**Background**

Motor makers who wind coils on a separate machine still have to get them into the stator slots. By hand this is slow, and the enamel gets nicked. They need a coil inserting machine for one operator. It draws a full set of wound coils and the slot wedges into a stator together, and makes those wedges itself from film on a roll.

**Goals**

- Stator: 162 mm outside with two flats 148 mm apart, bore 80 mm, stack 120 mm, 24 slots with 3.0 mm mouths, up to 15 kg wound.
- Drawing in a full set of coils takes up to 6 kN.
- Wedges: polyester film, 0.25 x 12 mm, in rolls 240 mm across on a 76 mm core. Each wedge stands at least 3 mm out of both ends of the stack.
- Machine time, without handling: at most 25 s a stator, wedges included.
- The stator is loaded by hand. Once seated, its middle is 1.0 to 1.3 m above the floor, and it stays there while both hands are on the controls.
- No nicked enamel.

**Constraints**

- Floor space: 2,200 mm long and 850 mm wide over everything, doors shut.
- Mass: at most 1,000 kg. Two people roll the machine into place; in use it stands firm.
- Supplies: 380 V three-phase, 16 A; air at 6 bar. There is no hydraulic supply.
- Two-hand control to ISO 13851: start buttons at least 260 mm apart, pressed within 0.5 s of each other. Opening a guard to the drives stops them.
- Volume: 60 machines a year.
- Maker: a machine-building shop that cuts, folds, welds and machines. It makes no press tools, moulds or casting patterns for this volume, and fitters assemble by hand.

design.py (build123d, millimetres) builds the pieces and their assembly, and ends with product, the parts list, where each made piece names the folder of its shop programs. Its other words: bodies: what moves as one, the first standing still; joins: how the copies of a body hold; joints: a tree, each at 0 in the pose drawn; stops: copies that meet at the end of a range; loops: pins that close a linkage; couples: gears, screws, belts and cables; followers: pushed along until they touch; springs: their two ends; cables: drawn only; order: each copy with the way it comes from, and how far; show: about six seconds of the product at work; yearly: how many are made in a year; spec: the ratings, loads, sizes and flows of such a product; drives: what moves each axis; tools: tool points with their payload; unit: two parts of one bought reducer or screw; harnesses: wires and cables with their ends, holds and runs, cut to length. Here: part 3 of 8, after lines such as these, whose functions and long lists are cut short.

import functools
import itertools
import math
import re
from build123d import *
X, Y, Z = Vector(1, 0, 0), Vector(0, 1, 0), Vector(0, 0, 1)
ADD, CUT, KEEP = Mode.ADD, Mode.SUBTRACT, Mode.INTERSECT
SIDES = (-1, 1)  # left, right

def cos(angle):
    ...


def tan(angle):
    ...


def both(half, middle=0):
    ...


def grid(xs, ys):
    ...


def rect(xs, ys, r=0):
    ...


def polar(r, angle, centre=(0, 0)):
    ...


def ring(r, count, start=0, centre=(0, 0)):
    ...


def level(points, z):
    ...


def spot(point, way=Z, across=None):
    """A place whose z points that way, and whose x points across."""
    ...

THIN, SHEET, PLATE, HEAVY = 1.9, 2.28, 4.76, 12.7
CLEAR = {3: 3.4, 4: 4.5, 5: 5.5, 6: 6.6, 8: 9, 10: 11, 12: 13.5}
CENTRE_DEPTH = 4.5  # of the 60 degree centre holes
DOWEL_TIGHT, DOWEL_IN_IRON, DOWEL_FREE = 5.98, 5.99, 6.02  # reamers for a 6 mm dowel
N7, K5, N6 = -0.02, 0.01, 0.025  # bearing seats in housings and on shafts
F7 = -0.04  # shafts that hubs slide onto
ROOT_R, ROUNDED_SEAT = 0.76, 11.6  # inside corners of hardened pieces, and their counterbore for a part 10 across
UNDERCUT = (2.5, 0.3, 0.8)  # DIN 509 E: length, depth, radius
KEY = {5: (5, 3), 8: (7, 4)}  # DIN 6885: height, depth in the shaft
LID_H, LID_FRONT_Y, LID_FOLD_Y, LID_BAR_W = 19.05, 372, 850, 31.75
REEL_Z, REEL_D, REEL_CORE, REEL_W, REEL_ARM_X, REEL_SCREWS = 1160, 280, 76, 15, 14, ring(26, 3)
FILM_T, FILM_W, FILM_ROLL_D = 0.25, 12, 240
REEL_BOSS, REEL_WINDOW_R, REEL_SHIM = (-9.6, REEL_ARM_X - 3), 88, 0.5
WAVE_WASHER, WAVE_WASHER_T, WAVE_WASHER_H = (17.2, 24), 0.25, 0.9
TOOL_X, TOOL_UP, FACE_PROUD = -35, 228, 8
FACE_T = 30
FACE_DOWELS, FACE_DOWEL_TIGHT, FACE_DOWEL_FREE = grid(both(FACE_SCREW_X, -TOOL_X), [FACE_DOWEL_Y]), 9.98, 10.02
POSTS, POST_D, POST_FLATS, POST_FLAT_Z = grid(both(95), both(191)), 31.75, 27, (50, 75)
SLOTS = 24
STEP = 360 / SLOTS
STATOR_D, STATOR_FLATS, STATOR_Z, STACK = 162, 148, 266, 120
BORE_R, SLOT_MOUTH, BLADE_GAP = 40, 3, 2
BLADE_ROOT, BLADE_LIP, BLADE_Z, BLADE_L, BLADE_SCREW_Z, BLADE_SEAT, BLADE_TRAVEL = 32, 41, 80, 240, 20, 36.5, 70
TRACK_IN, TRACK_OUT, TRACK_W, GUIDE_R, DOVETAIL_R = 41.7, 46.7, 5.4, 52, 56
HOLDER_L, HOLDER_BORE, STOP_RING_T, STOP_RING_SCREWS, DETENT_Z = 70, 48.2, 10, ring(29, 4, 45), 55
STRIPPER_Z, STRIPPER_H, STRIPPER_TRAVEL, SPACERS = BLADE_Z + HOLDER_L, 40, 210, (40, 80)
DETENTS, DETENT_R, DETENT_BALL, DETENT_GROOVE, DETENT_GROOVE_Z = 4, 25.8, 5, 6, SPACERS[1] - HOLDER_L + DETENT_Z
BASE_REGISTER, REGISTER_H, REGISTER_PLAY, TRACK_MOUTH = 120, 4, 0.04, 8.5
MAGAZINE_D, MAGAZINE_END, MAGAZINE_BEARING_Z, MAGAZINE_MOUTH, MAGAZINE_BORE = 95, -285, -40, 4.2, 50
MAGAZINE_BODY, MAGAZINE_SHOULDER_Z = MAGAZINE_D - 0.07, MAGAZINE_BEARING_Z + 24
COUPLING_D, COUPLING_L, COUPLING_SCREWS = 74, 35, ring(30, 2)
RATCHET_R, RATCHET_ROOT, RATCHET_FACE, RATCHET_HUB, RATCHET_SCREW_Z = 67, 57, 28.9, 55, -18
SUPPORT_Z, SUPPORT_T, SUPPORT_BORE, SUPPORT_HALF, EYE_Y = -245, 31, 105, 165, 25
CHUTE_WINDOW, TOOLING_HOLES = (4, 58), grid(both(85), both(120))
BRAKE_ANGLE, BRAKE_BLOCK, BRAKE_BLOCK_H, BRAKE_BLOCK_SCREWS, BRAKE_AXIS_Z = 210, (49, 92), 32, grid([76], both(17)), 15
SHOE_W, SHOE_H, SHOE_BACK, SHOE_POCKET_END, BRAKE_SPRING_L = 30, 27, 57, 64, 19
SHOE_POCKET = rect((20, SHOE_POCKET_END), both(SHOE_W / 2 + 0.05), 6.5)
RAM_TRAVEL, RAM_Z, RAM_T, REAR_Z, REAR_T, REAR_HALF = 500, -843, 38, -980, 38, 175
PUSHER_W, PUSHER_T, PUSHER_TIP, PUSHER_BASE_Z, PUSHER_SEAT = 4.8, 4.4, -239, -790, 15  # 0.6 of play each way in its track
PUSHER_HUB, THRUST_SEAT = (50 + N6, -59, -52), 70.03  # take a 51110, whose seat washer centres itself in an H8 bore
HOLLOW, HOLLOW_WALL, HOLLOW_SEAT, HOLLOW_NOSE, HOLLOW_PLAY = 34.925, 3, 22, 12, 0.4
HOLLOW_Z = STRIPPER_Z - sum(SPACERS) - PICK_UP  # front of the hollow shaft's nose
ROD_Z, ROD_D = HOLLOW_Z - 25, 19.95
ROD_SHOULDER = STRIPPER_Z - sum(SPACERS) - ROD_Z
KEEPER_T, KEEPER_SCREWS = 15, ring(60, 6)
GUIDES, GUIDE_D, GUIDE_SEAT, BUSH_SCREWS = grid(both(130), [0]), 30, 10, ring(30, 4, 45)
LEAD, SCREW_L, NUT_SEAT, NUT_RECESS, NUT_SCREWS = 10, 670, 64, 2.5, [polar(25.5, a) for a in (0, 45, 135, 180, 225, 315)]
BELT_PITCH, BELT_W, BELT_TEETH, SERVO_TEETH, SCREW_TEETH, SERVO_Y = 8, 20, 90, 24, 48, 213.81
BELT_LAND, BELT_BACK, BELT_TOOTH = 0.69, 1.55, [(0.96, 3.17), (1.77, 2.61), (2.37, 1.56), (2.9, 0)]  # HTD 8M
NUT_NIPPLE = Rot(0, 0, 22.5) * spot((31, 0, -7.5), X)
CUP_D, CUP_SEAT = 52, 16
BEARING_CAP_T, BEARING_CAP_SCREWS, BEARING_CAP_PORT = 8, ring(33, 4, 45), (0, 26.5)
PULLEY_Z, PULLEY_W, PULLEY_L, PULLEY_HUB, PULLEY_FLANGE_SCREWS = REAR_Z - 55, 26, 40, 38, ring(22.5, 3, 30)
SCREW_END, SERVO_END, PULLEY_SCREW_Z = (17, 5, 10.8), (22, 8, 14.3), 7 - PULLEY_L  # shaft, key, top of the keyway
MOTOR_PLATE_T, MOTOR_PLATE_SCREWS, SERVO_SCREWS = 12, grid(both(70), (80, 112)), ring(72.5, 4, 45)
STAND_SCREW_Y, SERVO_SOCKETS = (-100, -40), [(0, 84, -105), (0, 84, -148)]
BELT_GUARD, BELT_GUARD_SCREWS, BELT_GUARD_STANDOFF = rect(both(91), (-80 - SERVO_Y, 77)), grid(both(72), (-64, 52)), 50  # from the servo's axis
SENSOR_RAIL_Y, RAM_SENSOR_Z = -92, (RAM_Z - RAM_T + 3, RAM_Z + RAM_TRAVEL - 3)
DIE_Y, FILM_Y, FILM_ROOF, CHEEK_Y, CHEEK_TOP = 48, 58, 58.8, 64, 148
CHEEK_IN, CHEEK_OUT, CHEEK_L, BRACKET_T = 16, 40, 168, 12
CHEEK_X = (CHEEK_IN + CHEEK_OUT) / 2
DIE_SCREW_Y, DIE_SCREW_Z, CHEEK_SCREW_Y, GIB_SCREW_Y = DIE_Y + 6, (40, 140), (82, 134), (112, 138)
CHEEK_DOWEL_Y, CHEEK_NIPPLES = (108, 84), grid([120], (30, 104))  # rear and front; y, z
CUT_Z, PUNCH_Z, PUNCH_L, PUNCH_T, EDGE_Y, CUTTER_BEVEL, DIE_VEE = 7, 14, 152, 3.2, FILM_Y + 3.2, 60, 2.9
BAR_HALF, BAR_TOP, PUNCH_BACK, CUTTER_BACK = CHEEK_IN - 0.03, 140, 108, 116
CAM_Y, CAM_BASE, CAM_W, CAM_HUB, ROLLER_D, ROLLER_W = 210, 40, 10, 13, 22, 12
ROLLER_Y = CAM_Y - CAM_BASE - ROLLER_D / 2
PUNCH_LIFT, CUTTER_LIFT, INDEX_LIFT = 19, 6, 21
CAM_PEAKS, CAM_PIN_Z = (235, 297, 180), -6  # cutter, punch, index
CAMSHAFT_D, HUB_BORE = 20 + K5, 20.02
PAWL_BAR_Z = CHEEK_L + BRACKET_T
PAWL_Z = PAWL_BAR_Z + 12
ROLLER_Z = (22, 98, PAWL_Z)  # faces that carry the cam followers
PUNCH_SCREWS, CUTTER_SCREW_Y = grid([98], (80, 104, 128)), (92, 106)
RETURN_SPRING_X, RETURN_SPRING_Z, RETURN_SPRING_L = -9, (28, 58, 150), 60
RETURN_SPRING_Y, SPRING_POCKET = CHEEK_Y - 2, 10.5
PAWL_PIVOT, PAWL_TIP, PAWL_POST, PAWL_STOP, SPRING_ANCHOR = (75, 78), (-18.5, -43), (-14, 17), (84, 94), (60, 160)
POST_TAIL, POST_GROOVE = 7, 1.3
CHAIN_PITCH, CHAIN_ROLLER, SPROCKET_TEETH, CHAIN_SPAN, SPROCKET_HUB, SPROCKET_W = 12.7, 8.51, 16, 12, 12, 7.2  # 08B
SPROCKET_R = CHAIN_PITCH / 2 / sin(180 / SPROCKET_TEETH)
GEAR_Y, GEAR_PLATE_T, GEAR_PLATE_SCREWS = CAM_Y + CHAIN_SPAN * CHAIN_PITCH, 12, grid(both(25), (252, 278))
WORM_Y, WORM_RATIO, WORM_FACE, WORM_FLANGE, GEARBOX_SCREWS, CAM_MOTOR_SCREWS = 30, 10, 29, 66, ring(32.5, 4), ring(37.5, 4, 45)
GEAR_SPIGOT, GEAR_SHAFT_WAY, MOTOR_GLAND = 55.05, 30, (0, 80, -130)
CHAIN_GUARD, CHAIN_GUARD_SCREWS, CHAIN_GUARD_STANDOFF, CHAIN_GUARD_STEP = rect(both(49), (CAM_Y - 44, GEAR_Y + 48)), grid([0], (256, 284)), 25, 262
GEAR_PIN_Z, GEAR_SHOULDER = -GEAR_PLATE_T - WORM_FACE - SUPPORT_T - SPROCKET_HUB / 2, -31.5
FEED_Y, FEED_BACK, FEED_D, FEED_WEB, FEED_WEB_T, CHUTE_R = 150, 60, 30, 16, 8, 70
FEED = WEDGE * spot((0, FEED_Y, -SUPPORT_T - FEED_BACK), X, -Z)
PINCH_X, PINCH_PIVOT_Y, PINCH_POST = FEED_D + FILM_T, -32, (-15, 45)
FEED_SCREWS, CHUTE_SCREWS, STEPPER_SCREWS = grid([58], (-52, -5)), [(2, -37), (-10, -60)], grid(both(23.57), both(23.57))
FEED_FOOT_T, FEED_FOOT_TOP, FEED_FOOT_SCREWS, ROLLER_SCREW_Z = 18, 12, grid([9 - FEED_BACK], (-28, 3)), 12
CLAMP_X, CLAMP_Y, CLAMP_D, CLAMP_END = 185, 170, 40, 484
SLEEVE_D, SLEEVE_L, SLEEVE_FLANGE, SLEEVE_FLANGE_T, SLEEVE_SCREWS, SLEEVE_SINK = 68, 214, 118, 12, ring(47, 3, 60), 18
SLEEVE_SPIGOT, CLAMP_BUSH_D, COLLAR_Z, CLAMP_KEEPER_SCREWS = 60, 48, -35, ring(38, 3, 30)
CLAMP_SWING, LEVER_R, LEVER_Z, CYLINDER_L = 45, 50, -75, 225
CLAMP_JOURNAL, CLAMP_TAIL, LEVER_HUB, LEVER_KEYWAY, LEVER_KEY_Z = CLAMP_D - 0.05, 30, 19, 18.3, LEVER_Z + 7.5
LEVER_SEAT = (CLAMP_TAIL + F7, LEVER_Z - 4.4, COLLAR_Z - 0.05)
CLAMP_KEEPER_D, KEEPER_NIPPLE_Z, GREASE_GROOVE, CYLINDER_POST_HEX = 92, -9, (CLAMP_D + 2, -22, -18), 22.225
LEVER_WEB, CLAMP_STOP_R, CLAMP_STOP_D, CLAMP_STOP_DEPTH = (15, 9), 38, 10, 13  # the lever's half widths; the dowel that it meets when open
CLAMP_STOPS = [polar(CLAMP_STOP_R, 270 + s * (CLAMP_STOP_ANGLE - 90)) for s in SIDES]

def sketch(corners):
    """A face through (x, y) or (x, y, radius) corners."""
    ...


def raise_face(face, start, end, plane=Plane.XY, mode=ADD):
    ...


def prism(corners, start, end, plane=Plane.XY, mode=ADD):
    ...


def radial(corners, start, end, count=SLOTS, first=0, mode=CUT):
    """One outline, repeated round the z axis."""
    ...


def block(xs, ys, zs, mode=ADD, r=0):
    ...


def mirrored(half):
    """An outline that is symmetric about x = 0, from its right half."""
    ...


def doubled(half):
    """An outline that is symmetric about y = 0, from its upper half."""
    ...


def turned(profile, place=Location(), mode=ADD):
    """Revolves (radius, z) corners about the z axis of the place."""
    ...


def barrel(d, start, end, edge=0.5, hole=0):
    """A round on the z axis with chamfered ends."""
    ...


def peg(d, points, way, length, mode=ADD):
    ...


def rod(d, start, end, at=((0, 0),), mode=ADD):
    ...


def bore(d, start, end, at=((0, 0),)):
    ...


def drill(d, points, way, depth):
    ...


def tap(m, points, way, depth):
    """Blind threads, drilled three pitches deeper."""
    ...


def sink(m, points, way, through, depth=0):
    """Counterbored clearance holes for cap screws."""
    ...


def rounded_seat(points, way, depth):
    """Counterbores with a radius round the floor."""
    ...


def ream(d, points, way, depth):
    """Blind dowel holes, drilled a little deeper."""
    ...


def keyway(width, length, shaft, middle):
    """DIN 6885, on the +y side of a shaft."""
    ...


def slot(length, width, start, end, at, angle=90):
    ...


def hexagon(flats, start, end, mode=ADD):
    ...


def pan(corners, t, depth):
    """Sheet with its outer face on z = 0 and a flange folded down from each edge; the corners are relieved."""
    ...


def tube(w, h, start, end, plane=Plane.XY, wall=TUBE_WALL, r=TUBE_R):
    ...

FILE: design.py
def make_stripper_rod():
    end = STRIPPER_Z + 10 - ROD_Z
    with BuildPart() as piece:
        barrel(ROD_D, 0, ROD_SHOULDER, 0.3)
        barrel(15.95, ROD_SHOULDER - 1, end)
        tap(10, [(0, 0, end)], -Z, 20)
        tap(8, [(0, 0, 0)], Z, 17)
    return piece.part


def make_rod_cap():  # the returning ram pulls the stripper home by it
    with BuildPart() as cap:
        barrel(27, -6, 0, hole=CLEAR[8])
    return cap.part


def make_short_spacer():  # changed with the stack height
    with BuildPart() as spacer:
        turned([(8, 0), (22.5, 0), (HOLDER_BORE / 2 - 0.05, 4), (HOLDER_BORE / 2 - 0.05, SPACERS[0]), (8, SPACERS[0])])
    return spacer.part


def make_long_spacer():
    with BuildPart() as spacer:
        barrel(HOLDER_BORE - 0.1, 0, SPACERS[1], 0.2, 16)
        with Locations((0, 0, DETENT_GROOVE_Z)):
            Torus(DETENT_R + (DETENT_GROOVE - DETENT_BALL) / 2, DETENT_GROOVE / 2, mode=CUT)  # the holder's detents catch here
    return spacer.part


def make_blade_plunger():
    """Origin in the ball's centre; the ball looks along +z."""
    with BuildPart() as body:
        rod(6.06, -5.5, 1.5)
        bore(DETENT_BALL + 0.1, -DETENT_BALL / 2 - 1.2, 1.5)
    return body.part


def ball(d):
    with BuildPart() as piece:
        Sphere(d / 2)
    return piece.part


def make_stator_core():
    opening = [(BORE_R - 1, SLOT_MOUTH / 2), (BLADE_LIP + 0.2, SLOT_MOUTH / 2), (TRACK_IN, TRACK_W / 2), (58, 4.8, 3)]
    with BuildPart() as core:
        rod(STATOR_D, 0, STACK)
        radial(rect((STATOR_FLATS / 2, 90), both(45)), 0, STACK, 2)
        for first in both(28):
            radial(rect((STATOR_D / 2 - 3, 90), both(2)), 0, STACK, 2, first)  # cleat grooves
        bore(2 * BORE_R, 0, STACK)
        radial(doubled(opening), 0, STACK)
    return core.part


def make_stator_cuffs():
    with BuildPart() as cuffs:
        rod(116.6, 0, 1)
        rod(9, 0, 5, ring(56.5, SLOTS))
        bore(114.4, 0, 5)
    return cuffs.part


def make_stator_winding():
    def bundle(d, length, centre, way):
        turned(doubled([(0, length / 2), (d / 2, length / 2, d / 2 - 1)]), spot(centre, way))

    with BuildPart() as winding:
        radial(doubled([(48, 3), (56, 3.6)]), -30, STACK + 12, mode=ADD)  # coil sides
        turned([(53, -4, 1), (62, -6, 4), (64, -26), (71, -38, 7), (66, -54, 7), (53, -54, 4)])  # rear end turns
        bore(106, -60, 0.5)
        turned(rect((42.5, 57), (STACK + 5.5, STACK + 24), 6))  # front end turns
        bundle(21, 106, (5, 0, STACK + 26), Y)
        bundle(18, 88, (24, 6, STACK + 25), Y)
        bundle(16, 56, (41, -14, STACK + 24), Y)
        for y, length in ((-39, 34), (-24, 46), (-8, 52), (8, 52), (24, 46), (39, 34)):
            bundle(14.5, length, (1 - length / 2, y, STACK + 23.5), X)
    return winding.part


# ======== Magazine and ram


def make_magazine():
    front, body, seat = -REGISTER_H - 0.5, MAGAZINE_BODY / 2, MAGAZINE_D / 2 + K5  # seat for a 6019
    pocket = [(TRACK_IN, TRACK_W / 2, 0.3), (TRACK_OUT, TRACK_W / 2, 0.3), (TRACK_OUT, MAGAZINE_MOUTH / 2), (GUIDE_R, TRACK_W / 2)]  # the flared mouth leads the wedge in
    with BuildPart() as magazine:
        turned([(0, MAGAZINE_END), (body, MAGAZINE_END), (body, MAGAZINE_BEARING_Z), (seat, MAGAZINE_BEARING_Z + 2), (seat, MAGAZINE_SHOULDER_Z), (50, MAGAZINE_SHOULDER_Z), (50, front), (0, front)])
        bore(MAGAZINE_BORE, MAGAZINE_END, front)
        bore(COUPLING_D, MAGAZINE_END, MAGAZINE_END + COUPLING_L)
        tap(5, level(COUPLING_SCREWS, MAGAZINE_END + COUPLING_L), Z, 13)
        radial(doubled(pocket), MAGAZINE_END, front)
    return magazine.part


def make_magazine_coupling():
    with BuildPart() as coupling:
        barrel(COUPLING_D - 0.2, 0, COUPLING_L)
        block(both((HOLLOW + HOLLOW_PLAY) / 2), both((HOLLOW + HOLLOW_PLAY) / 2), (0, COUPLING_L), CUT, 5)
        sink(5, level(COUPLING_SCREWS, 0), Z, COUPLING_L)
    return coupling.part


def make_magazine_bush():
    with BuildPart() as bush:
        barrel(SUPPORT_BORE + 0.09, -SUPPORT_T, 0, 1, MAGAZINE_D + 0.08)  # its bore closes to size as it is pressed in
    return bush.part


def make_ratchet_wheel():
    tooth = ((RATCHET_R, -0.8, 0), (RATCHET_R, 0, 0), (RATCHET_ROOT - 0.5, 0, 0.5))
    with BuildPart() as wheel:
        turned([(0, -24), (RATCHET_HUB, -24), (RATCHET_HUB, -12, ROOT_R), (RATCHET_ROOT - 1, -12), (RATCHET_ROOT - 1, -1), (54, -1, ROOT_R), (54, 0), (0, 0)])  # bears on the inner ring only
        prism([(*polar(r, RATCHET_FACE + STEP * k + lead), root) for k in range(SLOTS) for r, lead, root in tooth], -12, -1)
        bore(MAGAZINE_D, -24, 0)
        with Locations((0, 0, RATCHET_SCREW_Z)), PolarLocations(RATCHET_HUB - 4, 2, STEP / 2):
            Cylinder(3, 11, rotation=(0, 90, 0), mode=CUT)
    return wheel.part


def make_brake_block():
    with BuildPart() as piece:
        block(BRAKE_BLOCK, both(26), (0, BRAKE_BLOCK_H))
        prism(SHOE_POCKET, 0, SHOE_H, mode=CUT)
        sink(6, level(BRAKE_BLOCK_SCREWS, BRAKE_BLOCK_H), -Z, BRAKE_BLOCK_H)
        drill(16, [(BRAKE_BLOCK[1], 0, BRAKE_AXIS_Z)], -X, BRAKE_BLOCK[1] - SHOE_POCKET_END)
    return piece.part


def make_brake_shoe():  # drags on the magazine with 4 N m, so that it stays where the pawl leaves it
    with BuildPart() as shoe:
        block((BORE_R, SHOE_BACK), both(SHOE_W / 2), (0, SHOE_H - 0.4))
        bore(MAGAZINE_BODY, 0, SHOE_H)
    return shoe.part


def make_tie_post():
    length = -SUPPORT_Z - FACE_T
    with BuildPart() as post:
        barrel(POST_D, 0, length, 1)
        tap(12, [(0, 0, 0)], Z, 27)
        tap(12, [(0, 0, length)], -Z, 27)
        radial(rect((POST_FLATS / 2, 20), both(12)), *POST_FLAT_Z, 2)
    return post.part


def make_support_plate():
    back = -SUPPORT_T
    with BuildPart() as plate:
        prism(mirrored([(120, -210, 15), (SUPPORT_HALF, -42, 20), (SUPPORT_HALF, 42, 20), (120, 212, 15), (45, 240, 20), (45, 295, 8)]), back, 0)
        bore(SUPPORT_BORE, back, 0)
        block(*[both(18, middle) for middle in CHUTE_WINDOW], (back, 0), CUT, 6.5)
        sink(12, level(POSTS, back), Z, SUPPORT_T)
        bore(GUIDE_D, back, back + GUIDE_SEAT, GUIDES)
        bore(CLEAR[12], back, 0, GUIDES)
        bore(36, back, 0, [(0, CAM_Y)])
        bore(42 + N7, back, back + 12, [(0, CAM_Y)])  # seat for a 6004
        sink(8, level(grid(both(CHEEK_X), CHEEK_SCREW_Y), back), Z, SUPPORT_T)
        ream(DOWEL_FREE, level(grid(both(CHEEK_X), CHEEK_DOWEL_Y[:1]), 0), -Z, 12)
        tap(8, level(GEAR_PLATE_SCREWS, 0), -Z, 21)
        tap(5, level(CHAIN_GUARD_SCREWS, back), Z, 10)
        tap(8, [(x, FEED_Y + y, back) for x, y in FEED_SCREWS], Z, 20)
        tap(6, [Vector(point).rotate(Axis.Z, BRAKE_ANGLE) for point in BRAKE_BLOCK_SCREWS], -Z, 15)
        bore(CLEAR[6], back, 0, [(0, SENSOR_RAIL_Y), *TOOLING_HOLES])
        for s in SIDES:
            tap(10, [(s * SUPPORT_HALF, EYE_Y, back / 2)], X * -s, 20)
    return plate.part


def make_guide_shaft():
    length = SUPPORT_Z - SUPPORT_T - REAR_Z + 2 * GUIDE_SEAT
    with BuildPart() as shaft:
        barrel(GUIDE_D - 0.01, 0, length, 1)  # h6
        tap(12, [(0, 0, 0)], Z, 26)
        tap(12, [(0, 0, length)], -Z, 26)
    return shaft.part


def make_wedge_pusher():
    with BuildPart() as pusher:
        block(both(PUSHER_T / 2), both(PUSHER_W / 2), (0, PUSHER_TIP - PUSHER_BASE_Z + PUSHER_SEAT))
    return pusher.part


PUSHER_SLOT = rect(((TRACK_IN + TRACK_OUT - PUSHER_T) / 2 - 1.4, 54), both(PUSHER_W / 2 + 0.05), 1.7)


def make_pusher_base():
    hub, end, shoulder = PUSHER_HUB
    with BuildPart() as base:
        turned([(14, 0), (49.5, 0), (50, -0.5), (50, -44), (54, -44), (54, shoulder), (hub / 2, shoulder), (hub / 2, end), (14, end)])
        radial(PUSHER_SLOT, -PUSHER_SEAT, 0)
        block(both(HOLLOW / 2 + 0.05), both(HOLLOW / 2 + 0.05), (-HOLLOW_SEAT, 0), CUT, 5)
    return base.part


def make_hollow_shaft():
    with BuildPart() as shaft:
        tube(HOLLOW, HOLLOW, 0, HOLLOW_Z - HOLLOW_NOSE - PUSHER_BASE_Z + HOLLOW_SEAT, wall=HOLLOW_WALL, r=5)
    return shaft.part


def make_shaft_nose():
    plug = HOLLOW / 2 - HOLLOW_WALL - 0.05
    with BuildPart() as nose:
        block(both(HOLLOW / 2), both(HOLLOW / 2), (-HOLLOW_NOSE, 0), r=5)
        block(both(plug), both(plug), (ROD_Z - HOLLOW_Z, -HOLLOW_NOSE), r=2)
        bore(20, ROD_Z - HOLLOW_Z, 0)
    return nose.part


def make_keeper_ring():
    with BuildPart() as keeper:
        barrel(132, 0, KEEPER_T, hole=100.1)
        bore(109, 0, 9.1)
        bore(CLEAR[6], 0, KEEPER_T, KEEPER_SCREWS)
    return keeper.part


def make_ram_plate():
    with BuildPart() as plate:
        prism(mirrored([(70, -68, 20), (172, -42, 15), (172, 42, 15), (70, 68, 20)]), -RAM_T, 0)
        bore(28, -RAM_T, 0)
        bore(THRUST_SEAT, -13, 0)
        bore(71, -6.5, 0)
        bore(NUT_SEAT, -RAM_T, NUT_RECESS - RAM_T)  # the ball nut lines up with its screw before it is tightened
        bore(45, -RAM_T, 0, GUIDES)  # seats for 30 x 45 ball bushes
        tap(6, level(NUT_SCREWS, NUT_RECESS - RAM_T), Z, 15)
        tap(6, level(KEEPER_SCREWS, 0), -Z, 13)
        tap(6, [(x + dx, y + dy, -RAM_T) for x, y in GUIDES for dx, dy in BUSH_SCREWS], Z, 14)
    return plate.part


def make_rear_plate():
    with BuildPart() as plate:
        prism(mirrored([(REAR_HALF, -130, 5), (REAR_HALF, 50, 15), (95, 130, 15)]), -REAR_T, 0)
        bore(45, -REAR_T, 0)
        bore(CUP_D + N7, -CUP_SEAT, 0)  # two 30304, back to back
        bore(CUP_D + N7, -REAR_T, CUP_SEAT - REAR_T)
        bore(GUIDE_D, -GUIDE_SEAT, 0, GUIDES)
        bore(CLEAR[12], -REAR_T, 0, GUIDES)
        bore(CLEAR[6], -REAR_T, 0, [(0, SENSOR_RAIL_Y)])
        tap(10, level(MOTOR_PLATE_SCREWS, -REAR_T), Z, 26)
        tap(5, level(BEARING_CAP_SCREWS, 0), -Z, 10)
        tap(5, level(BEARING_CAP_SCREWS, -REAR_T), Z, 10)
        for s in SIDES:
            tap(12, [(s * REAR_HALF, y, -REAR_T / 2) for y in STAND_SCREW_Y], X * -s, 22)
            tap(10, [(s * REAR_HALF, EYE_Y, -REAR_T / 2)], X * -s, 20)
    return plate.part


def make_bearing_cap():
    with BuildPart() as cap:
        barrel(80, 0, BEARING_CAP_T)
        rod(51.9, -1.2, 0)
        bore(40, -1.2, BEARING_CAP_T)  # H8, for a shaft seal 25 x 40 x 7
        bore(CLEAR[5], 0, BEARING_CAP_T, BEARING_CAP_SCREWS)
        bore(6, -1.2, BEARING_CAP_T, [BEARING_CAP_PORT])  # grease goes in at the front cap and out at the rear one
    return cap.part


def make_shaft_seal():  # 25 x 40 x 7; the air side lies on z = 0
    case = [(19.5, 0), (20, 0.7), (20, 6.3), (19.5, 7), (18.2, 7), (17.9, 6.6), (17.9, 2)]
    lip = [(14.6, 2), (14.3, 3), (15, 5.6), (14.6, 6.6), (14.1, 6.6), (12.5, 5), (13.9, 2), (14, 0)]
    with BuildPart() as seal:
        turned(case + lip)
    return seal.part


def make_seal_sleeve():  # the lock nut sets the bearings through it
    with BuildPart() as piece:
        barrel(25, -BEARING_CAP_T, 0, 0.5, HUB_BORE)
    return piece.part


def make_motor_plate():
    with BuildPart() as plate:
        block(both(86), (60 - SERVO_Y, 72), (-MOTOR_PLATE_T, 0), r=8)
        bore(110.03, -MOTOR_PLATE_T, 0)  # servo 130 spigot
        bore(8, -MOTOR_PLATE_T, 0, SERVO_SCREWS)
        bore(5, -MOTOR_PLATE_T, 0, BELT_GUARD_SCREWS)
        slot(19, CLEAR[10], -MOTOR_PLATE_T, 0, [(x, y - SERVO_Y) for x, y in MOTOR_PLATE_SCREWS])  # belt take-up
    return plate.part


def make_belt_guard():  # its flanges reach past the motor plate, nearly to the rear plate
    with BuildPart() as guard:
        pan(BELT_GUARD, THIN, BELT_GUARD_STANDOFF + MOTOR_PLATE_T)
        bore(CLEAR[5], -THIN, 0, BELT_GUARD_SCREWS)
    return guard.part


def make_sensor_rail():
    length = SUPPORT_Z - SUPPORT_T - REAR_Z
    with BuildPart() as rail:
        block(both(12.7), both(6.35), (0, length))
        tap(6, [(0, 0, 0)], Z, 15)
        tap(6, [(0, 0, length)], -Z, 15)
        drill(12.5, [(0, -6.35, z - REAR_Z) for z in RAM_SENSOR_Z], Y, 12.7)  # holes for M12 sensors
    return rail.part


def make_ball_bush():
    with BuildPart() as bush:
        rod(74, -10, 0)
        barrel(45, -1, 54, 0.9)
        bore(GUIDE_D + 0.04, -10, 54)
        sink(6, level(BUSH_SCREWS, -10), Z, 10, 6.1)
    return bush.part


def make_buffer_collar():
    with BuildPart() as collar:
        barrel(44, -6, 0, 1, GUIDE_D)
        barrel(54, -20, -5, 1, GUIDE_D)
        block((0, 27), both(1), (-20, 0), CUT)
        sink(6, [(21, 27, -12.5)], -Y, 27, 23)
        drill(6, [(21, 0, -12.5)], -Y, 22)
    return collar.part


def make_ball_screw():
    with BuildPart() as screw:
        rod(25, 0, SCREW_L)
        rod(20 + K5, -REAR_T, 0)
        rod(20, PULLEY_Z - REAR_Z, 0)
        rod(SCREW_END[0] - 0.01, PULLEY_Z - PULLEY_L - REAR_Z, 0)
        keyway(5, 32, SCREW_END[0], PULLEY_Z - PULLEY_L / 2 - REAR_Z)
    return screw.part


def make_ball_nut():
    with BuildPart() as nut:
        rod(62, -12, 0)
        block(both(31), both(24), (-12, 0), KEEP)
        barrel(40, -85, -11, 0.8)
        bore(25.4, -85, 0)
        bore(CLEAR[6], -12, 0, NUT_SCREWS)
        for d, depth in ((6, 8), (2.5, 20)):
            drill(d, [NUT_NIPPLE.position], -NUT_NIPPLE.z_axis.direction, depth)
    return nut.part


def make_taper_cup():
    with BuildPart() as cup:
        turned([(20, 0), (26, 0), (26, 13), (23, 13)])
    return cup.part


def make_taper_cone():
    with BuildPart() as cone:
        turned([(10, 1), (20.18, 1), (22.95, 13), (16, 16), (10, 16)])
    return cone.part


def make_screw_lock_nut():
    with BuildPart() as nut:
        barrel(32, -8, 0, hole=20)
        radial(rect((14, 17), both(2)), -8, 0, 4)
    return nut.part


def belt_radius(teeth):
    return teeth * BELT_PITCH / (2 * math.pi)


BELT_SLANT = math.degrees(math.asin((belt_radius(SCREW_TEETH) - belt_radius(SERVO_TEETH)) / SERVO_Y))
BELT_RUN = SERVO_Y * cos(BELT_SLANT)
BELT_WRAP = belt_radius(SERVO_TEETH) * math.radians(180 - 2 * BELT_SLANT)


def belt_point(s, h):
    """The point s along the belt, anticlockwise from where it leaves the screw's pulley, and h outside the pitch line."""
    large, small = belt_radius(SCREW_TEETH), belt_radius(SERVO_TEETH)
    if s < BELT_RUN:
        return polar(s, 90 + BELT_SLANT, polar(large + h, BELT_SLANT))
    if s < BELT_RUN + BELT_WRAP:
        return polar(small + h, BELT_SLANT + math.degrees((s - BELT_RUN) / small), (0, SERVO_Y))
    if s < 2 * BELT_RUN + BELT_WRAP:
        return polar(s - BELT_RUN - BELT_WRAP, 270 - BELT_SLANT, polar(small + h, 180 - BELT_SLANT, (0, SERVO_Y)))
    return polar(large + h, 180 - BELT_SLANT + math.degrees((s - 2 * BELT_RUN - BELT_WRAP) / large))


def make_timing_belt():
    tooth = [(-u, d) for u, d in reversed(BELT_TOOTH)] + BELT_TOOTH
    tangents = [belt_point(s, BELT_BACK) for s in (0, BELT_RUN, BELT_RUN + BELT_WRAP, 2 * BELT_RUN + BELT_WRAP)]
    with BuildPart() as belt:
        with BuildSketch():
            with BuildLine():
                Line(*tangents[:2])
                ThreePointArc(tangents[1], (0, SERVO_Y + belt_radius(SERVO_TEETH) + BELT_BACK), tangents[2])
                Line(*tangents[2:])
                ThreePointArc(tangents[3], (0, -belt_radius(SCREW_TEETH) - BELT_BACK), tangents[0])
            make_face()
        extrude(amount=BELT_W / 2, both=True)
        prism([belt_point((k + 0.5) * BELT_PITCH + u, -BELT_LAND - d) for k in range(BELT_TEETH) for u, d in tooth], *both(BELT_W / 2), mode=CUT)
    return belt.part


def pulley(teeth, shaft_end, flange, enters, angle):
    """An HTD 8M pulley. The belt comes onto it at that angle, so far along its length."""
    shaft, key, key_top = shaft_end
    r = belt_radius(teeth) - BELT_LAND - 0.03
    first = angle + math.degrees((BELT_PITCH / 2 - enters) / belt_radius(teeth))
    with BuildPart() as wheel:
        rod(2 * r, flange - PULLEY_W, -flange)
        radial(doubled([(r - 3.4, 2.1, 2.8), (r + 0.5, 3.35)]), -PULLEY_W, 0, teeth, first)
        barrel(PULLEY_HUB, -PULLEY_L, 0, 0.3)
        bore(shaft, -PULLEY_L, 0)
        block(both(key / 2), (0, key_top), (-PULLEY_L, 0), CUT)
        drill(6, [(0, 0, PULLEY_SCREW_Z)], X, PULLEY_HUB / 2)
    return wheel.part


def make_screw_pulley():
    return pulley(SCREW_TEETH, SCREW_END, 0, 2 * BELT_RUN + BELT_WRAP, 180 - BELT_SLANT)


def make_servo_pulley():
    toothed = pulley(SERVO_TEETH, SERVO_END, THIN, BELT_RUN, BELT_SLANT)
    with BuildPart() as wheel:
        add(toothed)
        tap(3, level(PULLEY_FLANGE_SCREWS, -THIN), -Z, 7.5)
        tap(3, level(PULLEY_FLANGE_SCREWS, THIN - PULLEY_W), Z, 7.5)
    return wheel.part


def make_pulley_flange():
    with BuildPart() as flange:
        rod(68, -THIN, 0)
        bore(PULLEY_HUB + 0.3, -THIN, 0)
        bore(CLEAR[3], -THIN, 0, PULLEY_FLANGE_SCREWS)
    return flange.part


def make_servo_case():
    with BuildPart() as case:
        block(both(65), both(65), (-165, 0))
        chamfer(case.edges().filter_by(Axis.Z), 8)
        radial(rect((63.5, 100), both(20)), -165, -12, 4, 45)  # room for the screws
        block(both(45), both(45), (-192, -165), r=8)  # encoder
        peg(28, SERVO_SOCKETS, -Y, 24)  # power and encoder sockets
        rod(110, 0, 6)
        bore(9, -12, 0, SERVO_SCREWS)
        bore(22.2, -125, 6)
    return case.part


def make_servo_shaft():
    with BuildPart() as shaft:
        barrel(22, -117, 55, 0.9)
        block(both(4), (5, 14), (16, 50))
    return shaft.part


# ======== Wedge maker


def die_screws(y):
    return [(x, y, z) for x, z in grid(both(CHEEK_X), DIE_SCREW_Z)]


def make_die_plate():
    end = PUNCH_Z + PUNCH_L + 1
    with BuildPart() as die:
        block(both(CHEEK_OUT), (DIE_Y, FILM_Y), (0, PAWL_BAR_Z - 1))
        prism(mirrored([(0, FILM_Y - DIE_VEE), (DIE_VEE, FILM_Y)]), PUNCH_Z - 1, PAWL_BAR_Z, mode=CUT)  # the film folds over these flanks
        prism(doubled([(CUT_Z - 0.02, 9.4, 0.3), (PUNCH_Z, 9.4, 0.5), (PUNCH_Z, MAGAZINE_MOUTH / 2), (end, MAGAZINE_MOUTH / 2, 0.5)]), DIE_Y, FILM_Y, Plane.ZX, CUT)  # the cutter shears on its rear edge
        drill(CLEAR[6], die_screws(DIE_Y), Y, FILM_Y - DIE_Y)
        rounded_seat(die_screws(DIE_Y), Y, DIE_SCREW_Y - DIE_Y)
    return die.part


def make_film_guide():
    slit = PUNCH_T / 2 + 0.15
    with BuildPart() as guide:
        block(both(CHEEK_OUT), (FILM_Y, CHEEK_Y), (0, PAWL_BAR_Z - 1))
        block(both(FILM_W / 2 + 0.25), (FILM_Y, FILM_ROOF), (0, PAWL_BAR_Z), CUT)
        prism(doubled([(CUT_Z - 0.2, 9.4, 0.5), (PUNCH_Z, 9.4, 0.5), (PUNCH_Z, slit), (PUNCH_Z + PUNCH_L + 1, slit, 0.5)]), FILM_Y, CHEEK_Y, Plane.ZX, CUT)
        drill(CLEAR[6], die_screws(FILM_Y), Y, CHEEK_Y - FILM_Y)
        rounded_seat([(RETURN_SPRING_X, CHEEK_Y, z) for z in RETURN_SPRING_Z], -Y, CHEEK_Y - RETURN_SPRING_Y)
    return guide.part


def make_slide_cheek():
    half = CHEEK_OUT - CHEEK_X
    with BuildPart() as cheek:
        block(both(half), (CHEEK_Y, CHEEK_TOP), (0, CHEEK_L))
        tap(6, [(0, CHEEK_Y, z) for z in DIE_SCREW_Z], Y, 13)
        for z, inward, screws, dowel in zip((0, CHEEK_L), (Z, -Z), (CHEEK_SCREW_Y, GIB_SCREW_Y), CHEEK_DOWEL_Y):
            tap(8, [(0, y, z) for y in screws], inward, 17)
            ream(DOWEL_IN_IRON, [(0, dowel, z)], inward, 15)
        for s in SIDES:  # grease ways; either face may be the outer one
            tap(6, [(s * half, y, z) for y, z in CHEEK_NIPPLES], X * -s, 9)
    return cheek.part


def make_cam_bracket():
    with BuildPart() as bracket:
        x = CHEEK_OUT
        prism([(-x, CHEEK_Y), (x, CHEEK_Y), (x, 140, 8), (70, 150, 6), (70, 170, 6), (x, 190, 8), (x, CAM_Y + 34, 20), (-x, CAM_Y + 34, 20)], 0, BRACKET_T)
        rod(52, -3, 0, [(0, CAM_Y)])
        bore(36, -3, 0, [(0, CAM_Y)])
        bore(42 + N7, 0, BRACKET_T, [(0, CAM_Y)])  # seat for a 6004
        bore(CLEAR[8], 0, BRACKET_T, grid(both(CHEEK_X), GIB_SCREW_Y))
        bore(DOWEL_FREE, 0, BRACKET_T, grid(both(CHEEK_X), CHEEK_DOWEL_Y[1:]))
        bore(5, 0, BRACKET_T, [SPRING_ANCHOR])
    return bracket.part


def drive_bar(body, roller_z, root, springs):
    """A (y, z) outline between the cheeks, with a lug for its cam follower and pockets for its springs."""
    lug = [(BAR_TOP, roller_z - 14, root), (ROLLER_Y + 11, roller_z - 14), (ROLLER_Y + 11, roller_z), (BAR_TOP, roller_z, root)]
    prism(body + lug, *both(BAR_HALF), Plane.YZ)
    bore(10, roller_z - 14, roller_z, [(0, ROLLER_Y)])
    drill(SPRING_POCKET, [(RETURN_SPRING_X, RETURN_SPRING_Y, z) for z in springs], Y, RETURN_SPRING_L)


def make_punch_bar():
    rear, front = 40.05, CHEEK_L - 0.05
    with BuildPart() as bar:
        drive_bar([(BAR_TOP, front), (88, front), (88, rear), (BAR_TOP, rear)], ROLLER_Z[1], 6.5, RETURN_SPRING_Z[1:])
        block((-PUNCH_T / 2, CHEEK_IN), (80, PUNCH_BACK), (0, CHEEK_L), CUT)  # rebate for the punch
        drill(5, [(0, y, z) for y, z in PUNCH_SCREWS], -X, CHEEK_IN)
    return bar.part


def make_punch():
    end = PUNCH_Z + PUNCH_L
    with BuildPart() as punch:
        prism([(EDGE_Y, PUNCH_Z), (78, PUNCH_Z, 2), (78, 42, 4), (PUNCH_BACK, 42), (PUNCH_BACK, end), (EDGE_Y, end)], *both(PUNCH_T / 2), Plane.YZ)
        drill(CLEAR[5], [(-2, y, z) for y, z in PUNCH_SCREWS], X, 4)
    return punch.part


def make_cutter_bar():
    rear, front = 0.05, 40
    with BuildPart() as bar:
        drive_bar([(BAR_TOP, front), (CUTTER_BACK, front), (CUTTER_BACK, CUT_Z), (80, CUT_Z), (80, rear), (BAR_TOP, rear)], ROLLER_Z[0], 0, RETURN_SPRING_Z[:1])
        bore(5, 0, CUT_Z, grid([0], CUTTER_SCREW_Y))
    return bar.part


def make_cutter():
    with BuildPart() as cutter:
        prism([(EDGE_Y, 0), (CUTTER_BACK, 0), (CUTTER_BACK, 6), (EDGE_Y + 6 / tan(CUTTER_BEVEL), 6)], -9, 9, Plane.YZ)
        bore(CLEAR[5], 0, 6, grid([0], CUTTER_SCREW_Y))
    return cutter.part


def cam_pin_holes():
    """The mouth and the direction of each cross hole in the camshaft."""
    heights = [*[z + 1 + CAM_PIN_Z for z in ROLLER_Z], -SUPPORT_T - SPROCKET_HUB / 2]
    ways = [*[Vector(*polar(1, -90 - peak)) for peak in CAM_PEAKS], X]
    return [(Z * z - way * CAMSHAFT_D / 2, way) for z, way in zip(heights, ways)]


def make_cam_follower():
    with BuildPart() as follower:
        barrel(ROLLER_D, 0.5, ROLLER_W)
        rod(16, 0, 1)
        rod(10, -11, 0)
        hexagon(5, ROLLER_W - 4, ROLLER_W, CUT)
    return follower.part


def pinned_hub():
    turned([(0, 1), (20, 1), (20, 0), (17, 0, ROOT_R), (17, 1 - CAM_HUB), (13, 1 - CAM_HUB, ROOT_R), (13, -CAM_HUB), (0, -CAM_HUB)])
    bore(HUB_BORE, -CAM_HUB, CAM_W)
    drill(5, [(-17, 0, CAM_PIN_Z)], X, 34)


def cam(lift, nose):
    """A tangent cam with its nose along +x."""
    throw = CAM_BASE + lift - nose
    flank_angle = math.degrees(math.acos((CAM_BASE - nose) / throw))
    heel = [polar(CAM_BASE, a) for a in (flank_angle, 180, -flank_angle)]
    toe = [polar(nose, a, (throw, 0)) for a in (-flank_angle, 0, flank_angle)]
    with BuildPart() as disc:
        with BuildSketch():
            with BuildLine():
                ThreePointArc(*heel)
                Line(heel[2], toe[0])
                ThreePointArc(*toe)
                Line(toe[2], heel[0])
            make_face()
        extrude(amount=CAM_W)
        pinned_hub()
    return disc.part


def make_stroke_cam():
    return cam(PUNCH_LIFT, 24)


def make_cutter_cam():
    return cam(CUTTER_LIFT, 34)


def make_index_cam():  # an eccentric, which eases the magazine to rest
    with BuildPart() as disc:
        rod(2 * CAM_BASE + INDEX_LIFT, 0, CAM_W, [(INDEX_LIFT / 2, 0)])
        pinned_hub()
    return disc.part


def make_camshaft():
    with BuildPart() as shaft:
        barrel(CAMSHAFT_D, -SUPPORT_T - SPROCKET_HUB - 9, PAWL_Z + 13)
        for mouth, way in cam_pin_holes():
            drill(5, [mouth - way], way, CAMSHAFT_D + 2)
    return shaft.part


def make_pawl_bar():
    half, top = 19.97, ROLLER_Y + 13
    with BuildPart() as bar:
        prism([(-half, 80, 3), (58, 80, 6), (64, 66, 4), (92, 66, 4), (92, 102, 3), (half, 96, 6), (half, top, 6), (-half, top, 6)], 0.05, PAWL_Z - PAWL_BAR_Z)
        bore(10, 0, 12, [(0, ROLLER_Y)])
        bore(6, 0, 12, [PAWL_PIVOT])
        bore(6, 0, 12, [PAWL_STOP])  # plain, for a spring pin
    return bar.part


def make_gib():
    with BuildPart() as gib:
        prism([(-8, 0), (12, 0), (12, 17), (-14, 17), (-14, 12.05), (-8, 12.05)], -22, 22, Plane.XZ)
        bore(CLEAR[8], 0, 17, grid([0], both((GIB_SCREW_Y[1] - GIB_SCREW_Y[0]) / 2)))
    return gib.part


def make_pawl():
    x, y = PAWL_TIP
    with BuildPart() as pawl:
        prism([(x, y), (x + 7, y + 4.5), (9, -4, 8), (6, 8, 3), (6, 23, 2), (-20, 23, 4), (-20, 12, 4), (-9, -4, 3)], 0.1, 9.9)
        bore(8, 0, 10)
        bore(5, 0, 10, [PAWL_POST])
    return pawl.part


def spring_post(height):
    """Pressed in up to its shoulder; the spring's hook lies in the groove at z = 0."""
    with BuildPart() as post:
        barrel(5, -5, 3, 0.3)
        rod(7.938, -height, -4)
        barrel(5.025, -height - POST_TAIL, 1 - height, 0.4)
        turned(rect((2, 3), both(POST_GROOVE / 2)), mode=CUT)
    return post.part


def make_short_spring_post():
    return spring_post(6.1)


def make_feed_spring_post():
    return spring_post(14.2)


def make_long_spring_post():
    return spring_post(28)

def make_sprocket():
    seat, half = CHAIN_ROLLER / 2 + 0.05, 180 / SPROCKET_TEETH
    flank_r, chord, tip, rear = CHAIN_PITCH - seat, SPROCKET_R * cos(half), SPROCKET_R + 2.5, -SPROCKET_HUB - SPROCKET_W
    foot, point, gap = CHAIN_PITCH / 2 - seat, (chord + math.sqrt(flank_r**2 - CHAIN_PITCH**2 / 4), 0), polar(SPROCKET_R - seat, half)
    with BuildLine() as tooth:  # each flank is struck from the next roller
        RadiusArc((chord, -foot), point, -flank_r)
        RadiusArc(point, (chord, foot), -flank_r)
        ThreePointArc((chord, foot), gap, Vector(chord, -foot).rotate(Axis.Z, 2 * half))
    with BuildPart() as sprocket:
        turned([(0, rear), (tip - 4, rear), (tip, rear + 1), (tip, -SPROCKET_HUB - 1), (tip - 4, -SPROCKET_HUB), (22.5, -SPROCKET_HUB, ROOT_R), (22.5, -1), (13, -1, ROOT_R), (13, 0), (0, 0)])
        raise_face(Face(Wire([edge.rotate(Axis.Z, half * (2 * k + 1)) for k in range(SPROCKET_TEETH) for edge in tooth.edges()])), rear, 0, mode=KEEP)
        bore(HUB_BORE, rear, 0)
        drill(5, [(-23, 0, -SPROCKET_HUB / 2)], X, 46)
    return sprocket.part


def make_roller_chain():
    span, half = CHAIN_SPAN * CHAIN_PITCH, SPROCKET_TEETH // 2
    rollers = ring(SPROCKET_R, SPROCKET_TEETH, 180)[: half + 1] + ring(SPROCKET_R, SPROCKET_TEETH, 0, (0, span))[: half + 1]
    rollers += grid(both(SPROCKET_R), [CHAIN_PITCH * k for k in range(1, CHAIN_SPAN)])
    with BuildPart() as chain:
        with BuildSketch(Plane.XY.offset(-6.9), Plane.XY.offset(3.9)):  # the link plates, as two bands
            with Locations((0, span / 2)):
                SlotCenterToCenter(span, 2 * SPROCKET_R + 11, 90)
                SlotCenterToCenter(span, 2 * SPROCKET_R - 11, 90, mode=CUT)
        extrude(amount=3)
        rod(CHAIN_ROLLER, -3.9, 3.9, rollers)
    return chain.part


def make_chain_guard():
    depth = CHAIN_GUARD_STANDOFF + SUPPORT_T
    with BuildPart() as guard:
        pan(CHAIN_GUARD, THIN, depth)
        block(both(SUPPORT_HALF), (0, CHAIN_GUARD_STEP), (-depth, -CHAIN_GUARD_STANDOFF), CUT)  # steps over the support plate
        bore(CLEAR[5], -THIN, 0, CHAIN_GUARD_SCREWS)
    return guard.part


def make_gear_plate():
    with BuildPart() as plate:
        block(both(45), (236 - GEAR_Y, 45), (0, GEAR_PLATE_T), r=8)
        bore(GEAR_SPIGOT, GEAR_PLATE_T - 3, GEAR_PLATE_T)  # worm box 030 spigot
        bore(GEAR_SHAFT_WAY, 0, GEAR_PLATE_T)
        sink(6, level(GEARBOX_SCREWS, 0), Z, GEAR_PLATE_T)
        slot(15, CLEAR[8], 0, GEAR_PLATE_T, [(x, y - GEAR_Y) for x, y in GEAR_PLATE_SCREWS])  # chain take-up
    return plate.part


def make_gear_shaft():
    with BuildPart() as shaft:
        barrel(HUB_BORE + F7, GEAR_PIN_Z - SPROCKET_HUB / 2 - 9, GEAR_SHOULDER)
        barrel(13.98, GEAR_SHOULDER - 1, 31)
        keyway(5, 40, 14, 0)
        tap(5, [(0, 0, 31)], -Z, 10)
        drill(5, [(-11, 0, GEAR_PIN_Z)], X, 22)
    return shaft.part


def parallel_key(width, length, shaft):  # DIN 6885 A
    height, depth = KEY[width]
    with BuildPart() as key:
        prism(rect(both(length / 2), both(width / 2), width / 2 - 0.01), shaft / 2 - depth, shaft / 2 - depth + height, Plane.ZX)
    return key.part


def make_gearbox_case():
    with BuildPart() as case:
        block(both(40), (-40, 57), both(26), r=10)
        rod(76, *both(WORM_FACE))
        rod(55, *both(31.5))
        peg(46, [(40, WORM_Y, 0)], X, WORM_FLANGE - 40)
        peg(90, [(WORM_FLANGE, WORM_Y, 0)], -X, 6)  # IEC 63 B14 input
        drill(60.05, [(WORM_FLANGE, WORM_Y, 0)], -X, 3)
        drill(CLEAR[5], [(WORM_FLANGE, WORM_Y + y, z) for y, z in CAM_MOTOR_SCREWS], -X, 6)
        drill(15, [(WORM_FLANGE, WORM_Y, 0)], -X, 5)
        drill(18.2, [(WORM_FLANGE - 3.9, WORM_Y, 0)], -X, WORM_FLANGE + 26.1)
        bore(25.1, *both(31.5))
        bore(43, *both(9))
        for s in SIDES:
            drill(6, level(GEARBOX_SCREWS, s * WORM_FACE), Z * -s, 13)
    return case.part


def make_gearbox_wheel():
    with BuildPart() as wheel:
        rod(25, *both(31.5))
        rod(41, *both(8.9))
        bore(14, *both(31.5))
        block(both(2.5), (0, 9.3), both(31.5), CUT)
    return wheel.part


def make_gearbox_worm():
    with BuildPart() as worm:
        rod(18, 4, WORM_FLANGE + 29.9)
        bore(11, 4, 25)
        block(both(2), (0, 7.3), (4, 25), CUT)
    return worm.part


def make_cam_motor_case():
    with BuildPart() as case:
        turned([(0, -190), (61, -190, 10), (61, -135), (52, -135), (52, -22), (45, -14), (45, 0), (30, 0), (30, 2.5), (0, 2.5)])
        radial(rect((50, 61), both(1.2)), -135, -25, 20, mode=ADD)  # cooling fins
        block(both(38), (45, 102), (-108, -32), r=5)  # terminal box
        rod(20, MOTOR_GLAND[2], -108, [MOTOR_GLAND[:2]])
        drill(5, level(CAM_MOTOR_SCREWS, 0), -Z, 10)
        bore(11.2, -150, 2.5)
        bore(30.4, -110.1, -49.9)
    return case.part


def make_cam_motor_shaft():
    with BuildPart() as shaft:
        barrel(11, -145, 23)
        rod(30, -110, -50)  # rotor
        block(both(2), (2, 7), (5, 21))
    return shaft.part


# ======== Film feed

FILM_LEVEL = FILM_Y - FEED_Y  # the die's face, in the feed's frame
FILM_END = -FEED_BACK - SUPPORT_T


def make_feed_bracket():
    web, x = (FEED_WEB, FEED_WEB + FEED_WEB_T), -FEED_BACK
    with BuildPart() as bracket:
        prism([(x, -70), (5, -70, 8), (42, -42, 8), (42, 32, 8), (-5, 54, 6), (-24, 54, 4), (-31, FEED_FOOT_TOP, 8), (x, FEED_FOOT_TOP)], *web)
        bore(CLEAR[6], *web, FEED_FOOT_SCREWS)
        bore(38.15, *web)  # NEMA 23 pilot
        bore(5, *web, STEPPER_SCREWS + CHUTE_SCREWS + [PINCH_POST])
        bore(6, *web, [(PINCH_X, PINCH_PIVOT_Y)])
        bore(13, *web, [(PINCH_X + 1, 0)])
    return bracket.part


def make_feed_foot():
    x, z = -FEED_BACK, FEED_WEB + FEED_WEB_T
    with BuildPart() as foot:
        block((x, x + FEED_FOOT_T), (-64, FEED_FOOT_TOP), (z, 70))
        drill(CLEAR[8], [(x, y, across) for across, y in FEED_SCREWS], X, FEED_FOOT_T)
        tap(6, level(FEED_FOOT_SCREWS, z), Z, 14)
    return foot.part


def film_path(outside, inside, end, r=0):
    """The two sides of the bend from the rollers to the die."""
    x, y = FEED_D / 2, FILM_LEVEL + FILM_T
    return [(x + inside, y - inside, CHUTE_R + inside), (end, y - inside, r), (end, y - outside, r), (x + outside, y - outside, CHUTE_R + outside)]


FILM_CHANNEL = [(FEED_D / 2 - 1.6, -14, 1.7), *film_path(1.9, -1.6, FILM_END - 5, 1.7), (FEED_D / 2 + 1.9, -14, 1.7)]


def make_film_chute():
    x, end, floor = FEED_D / 2, FILM_END + 0.5, FILM_LEVEL + FILM_T - 5
    with BuildPart() as chute:
        prism([(end, floor), (x + 5, floor, CHUTE_R + 5), (x + 5, -20), (-8, -20, 3), (-56, -68, 6), (-56, -81, 4), (end, -81)], -8, FEED_WEB)
        prism(FILM_CHANNEL, -8, FILM_W / 2 + 0.25, mode=CUT)
        bore(CLEAR[5], -8, FEED_WEB, CHUTE_SCREWS)
    return chute.part


def make_feed_roller():
    with BuildPart() as roller:
        barrel(FEED_D, -8, 8)  # knurled
        rod(24, 8, 20)
        bore(8.02, -8, 20)
        drill(4, [(0, 0, ROLLER_SCREW_Z)], Y, 12)
    return roller.part


def make_pinch_lever():
    with BuildPart() as lever:
        block(both(7.25), (PINCH_PIVOT_Y - 9, PINCH_POST[1] + 7), (8.1, FEED_WEB - 0.1), r=4)
        bore(8, 8, FEED_WEB, [(0, PINCH_PIVOT_Y)])
        bore(6, 8, FEED_WEB)
        bore(5, 8, FEED_WEB, [(0, PINCH_POST[1])])
    return lever.part


def make_stepper_case():
    with BuildPart() as case:
        block(both(28.2), both(28.2), (-76, 0), r=4)
        radial(rect((18.5, 30), (18.5, 30)), -76, -5, 4)
        rod(38.1, 0, 1.6)
        bore(5.2, -5, 0, STEPPER_SCREWS)
        bore(8.1, -60, 1.6)
    return case.part


def make_stepper_shaft():
    with BuildPart() as shaft:
        rod(8, -55, 21)
        block(both(4), (3.5, 5), (6, 21), CUT)
    return shaft.part


def make_reel_hub():
    with BuildPart() as hub:
        barrel(REEL_CORE, *both(REEL_W / 2))
        barrel(30, *REEL_BOSS)
        bore(16, *REEL_BOSS)
        bore(4, *both(REEL_W / 2), REEL_SCREWS)
    return hub.part


def make_reel_disc():
    with BuildPart() as disc:
        rod(REEL_D, 0, THIN)
        bore(30.2, 0, THIN)
        bore(64, 0, THIN, ring(REEL_WINDOW_R, 6))
        bore(CLEAR[4], 0, THIN, REEL_SCREWS)
    return disc.part


def make_wave_washer():
    swing = (WAVE_WASHER_H - WAVE_WASHER_T) / 2
    rims = [Spline([(*polar(d / 2, angle), swing * (1 + cos(3 * angle))) for angle in range(0, 360, 10)], periodic=True) for d in WAVE_WASHER]
    with BuildPart() as washer:
        extrude(Face.make_surface_from_curves(*[rim.edge() for rim in rims]), WAVE_WASHER_T, dir=Z)
    return washer.part


REEL = spot((TOOL_X, LID_FOLD_Y, REEL_Z), X, Y)


def make_film_strip():
    centre, nip = (FEED.inverse() * REEL).position, Vector(FEED_D / 2, 40)
    reach, r = centre - nip, FILM_ROLL_D / 2 + FILM_T
    heading = math.degrees(math.atan2(reach.Y, reach.X) + math.asin(r / reach.length))
    leaves = [polar(radius, heading + 90, (centre.X, centre.Y)) for radius in (r - FILM_T, r)]
    bend = (nip.X + FILM_T, nip.Y - FILM_T * tan(45 - heading / 2))
    with BuildPart() as film:
        prism([(nip.X, nip.Y), *film_path(FILM_T, 0, FILM_END - CUT_Z + 0.1), bend, *leaves], *both(FILM_W / 2))
    return film.part


# ======== Clamps


def make_clamp_sleeve():
    with BuildPart() as piece:
        barrel(SLEEVE_FLANGE, 0, SLEEVE_FLANGE_T, 1)
        barrel(SLEEVE_D, 1, SLEEVE_L)
        barrel(SLEEVE_SPIGOT - 0.03, -FACE_T, 2, 1)
        bore(44, -FACE_T, SLEEVE_L)
        bore(CLAMP_BUSH_D, SLEEVE_L - 46, SLEEVE_L)
        bore(CLAMP_BUSH_D, -FACE_T, 46 - FACE_T)
        bore(CLEAR[8], 0, SLEEVE_FLANGE_T, SLEEVE_SCREWS)
        for point in level(SLEEVE_SCREWS, SLEEVE_FLANGE_T):  # countersunk, since no counterbore reaches down beside the tube
            turned([(0, 0), (SLEEVE_SINK / 2, 0), (0, -SLEEVE_SINK / 2)], Pos(point), CUT)
    return piece.part


def clamp_bush(flange, thickness):
    with BuildPart() as bush:
        barrel(flange, 0, thickness, 1)
        barrel(CLAMP_BUSH_D + 0.05, -45, 2, 1)
        bore(CLAMP_D + 0.04, -45, thickness)  # closes to size as it is pressed in
        bore(*GREASE_GROOVE)
    return bush.part


def make_front_bush():
    return clamp_bush(74, 8)


def make_thrust_bush():
    return clamp_bush(58, -FACE_T - COLLAR_Z)


def make_clamp_shaft():
    (d, tail, shoulder), (length, depth, root) = LEVER_SEAT, UNDERCUT
    r, runout = d / 2, shoulder - length
    with BuildPart() as shaft:
        barrel(CLAMP_JOURNAL, shoulder, CLAMP_END, 1.5)
        turned([(0, tail), (r - 0.5, tail), (r, tail + 0.5), (r, runout), (r - depth, runout + depth / tan(15)), (r - depth, shoulder, root), (r + 1, shoulder), (r + 1, shoulder + 1), (0, shoulder + 1)])
        keyway(8, 20, CLAMP_TAIL, LEVER_KEY_Z)
        tap(12, [(0, 0, tail)], Z, 25)
        turned([(0, CLAMP_END - CENTRE_DEPTH), (CENTRE_DEPTH * tan(30), CLAMP_END), (0, CLAMP_END)], mode=CUT)
    return shaft.part


def make_thrust_collar():  # takes the insertion thrust
    with BuildPart() as collar:
        barrel(50, COLLAR_Z - 12, COLLAR_Z - 0.05)
        barrel(37.8, LEVER_Z + LEVER_HUB, COLLAR_Z - 2)
        turned([(0, LEVER_Z), (CLAMP_TAIL / 2, LEVER_Z), (CLAMP_TAIL / 2, COLLAR_Z - 1), (CLAMP_TAIL / 2 + 1, COLLAR_Z), (0, COLLAR_Z)], mode=CUT)
    return collar.part


def make_clamp_keeper():
    nipple = [(0, CLAMP_KEEPER_D / 2, KEEPER_NIPPLE_Z)]
    with BuildPart() as keeper:
        barrel(CLAMP_KEEPER_D, -24, 0, 1, 38)
        bore(60, COLLAR_Z + FACE_T - 12.1, 0)
        sink(6, level(CLAMP_KEEPER_SCREWS, -24), Z, 24)
        ream(FACE_DOWEL_TIGHT, level(CLAMP_STOPS, -24), Z, CLAMP_STOP_DEPTH)  # one for each hand
        tap(6, nipple, -Y, 14)
    return keeper.part


def make_clamp_lever():
    with BuildPart() as lever:
        with BuildSketch(Plane.XY.offset(-4.9)) as web:
            add(sketch(doubled([(0, LEVER_WEB[0]), (LEVER_R + 10, LEVER_WEB[1], 7)])[::-1]))
            Circle(25)
            fillet([corner for corner in web.vertices() if 0 < corner.X < 24], 10)
        extrude(amount=9.8)
        rod(50, -4.9, LEVER_HUB)
        bore(CLAMP_TAIL, -5, LEVER_HUB)
        block(both(4), (0, LEVER_KEYWAY), (-5, LEVER_HUB), CUT)
        bore(10.03, -5, 5, [(LEVER_R, 0)])
    return lever.part
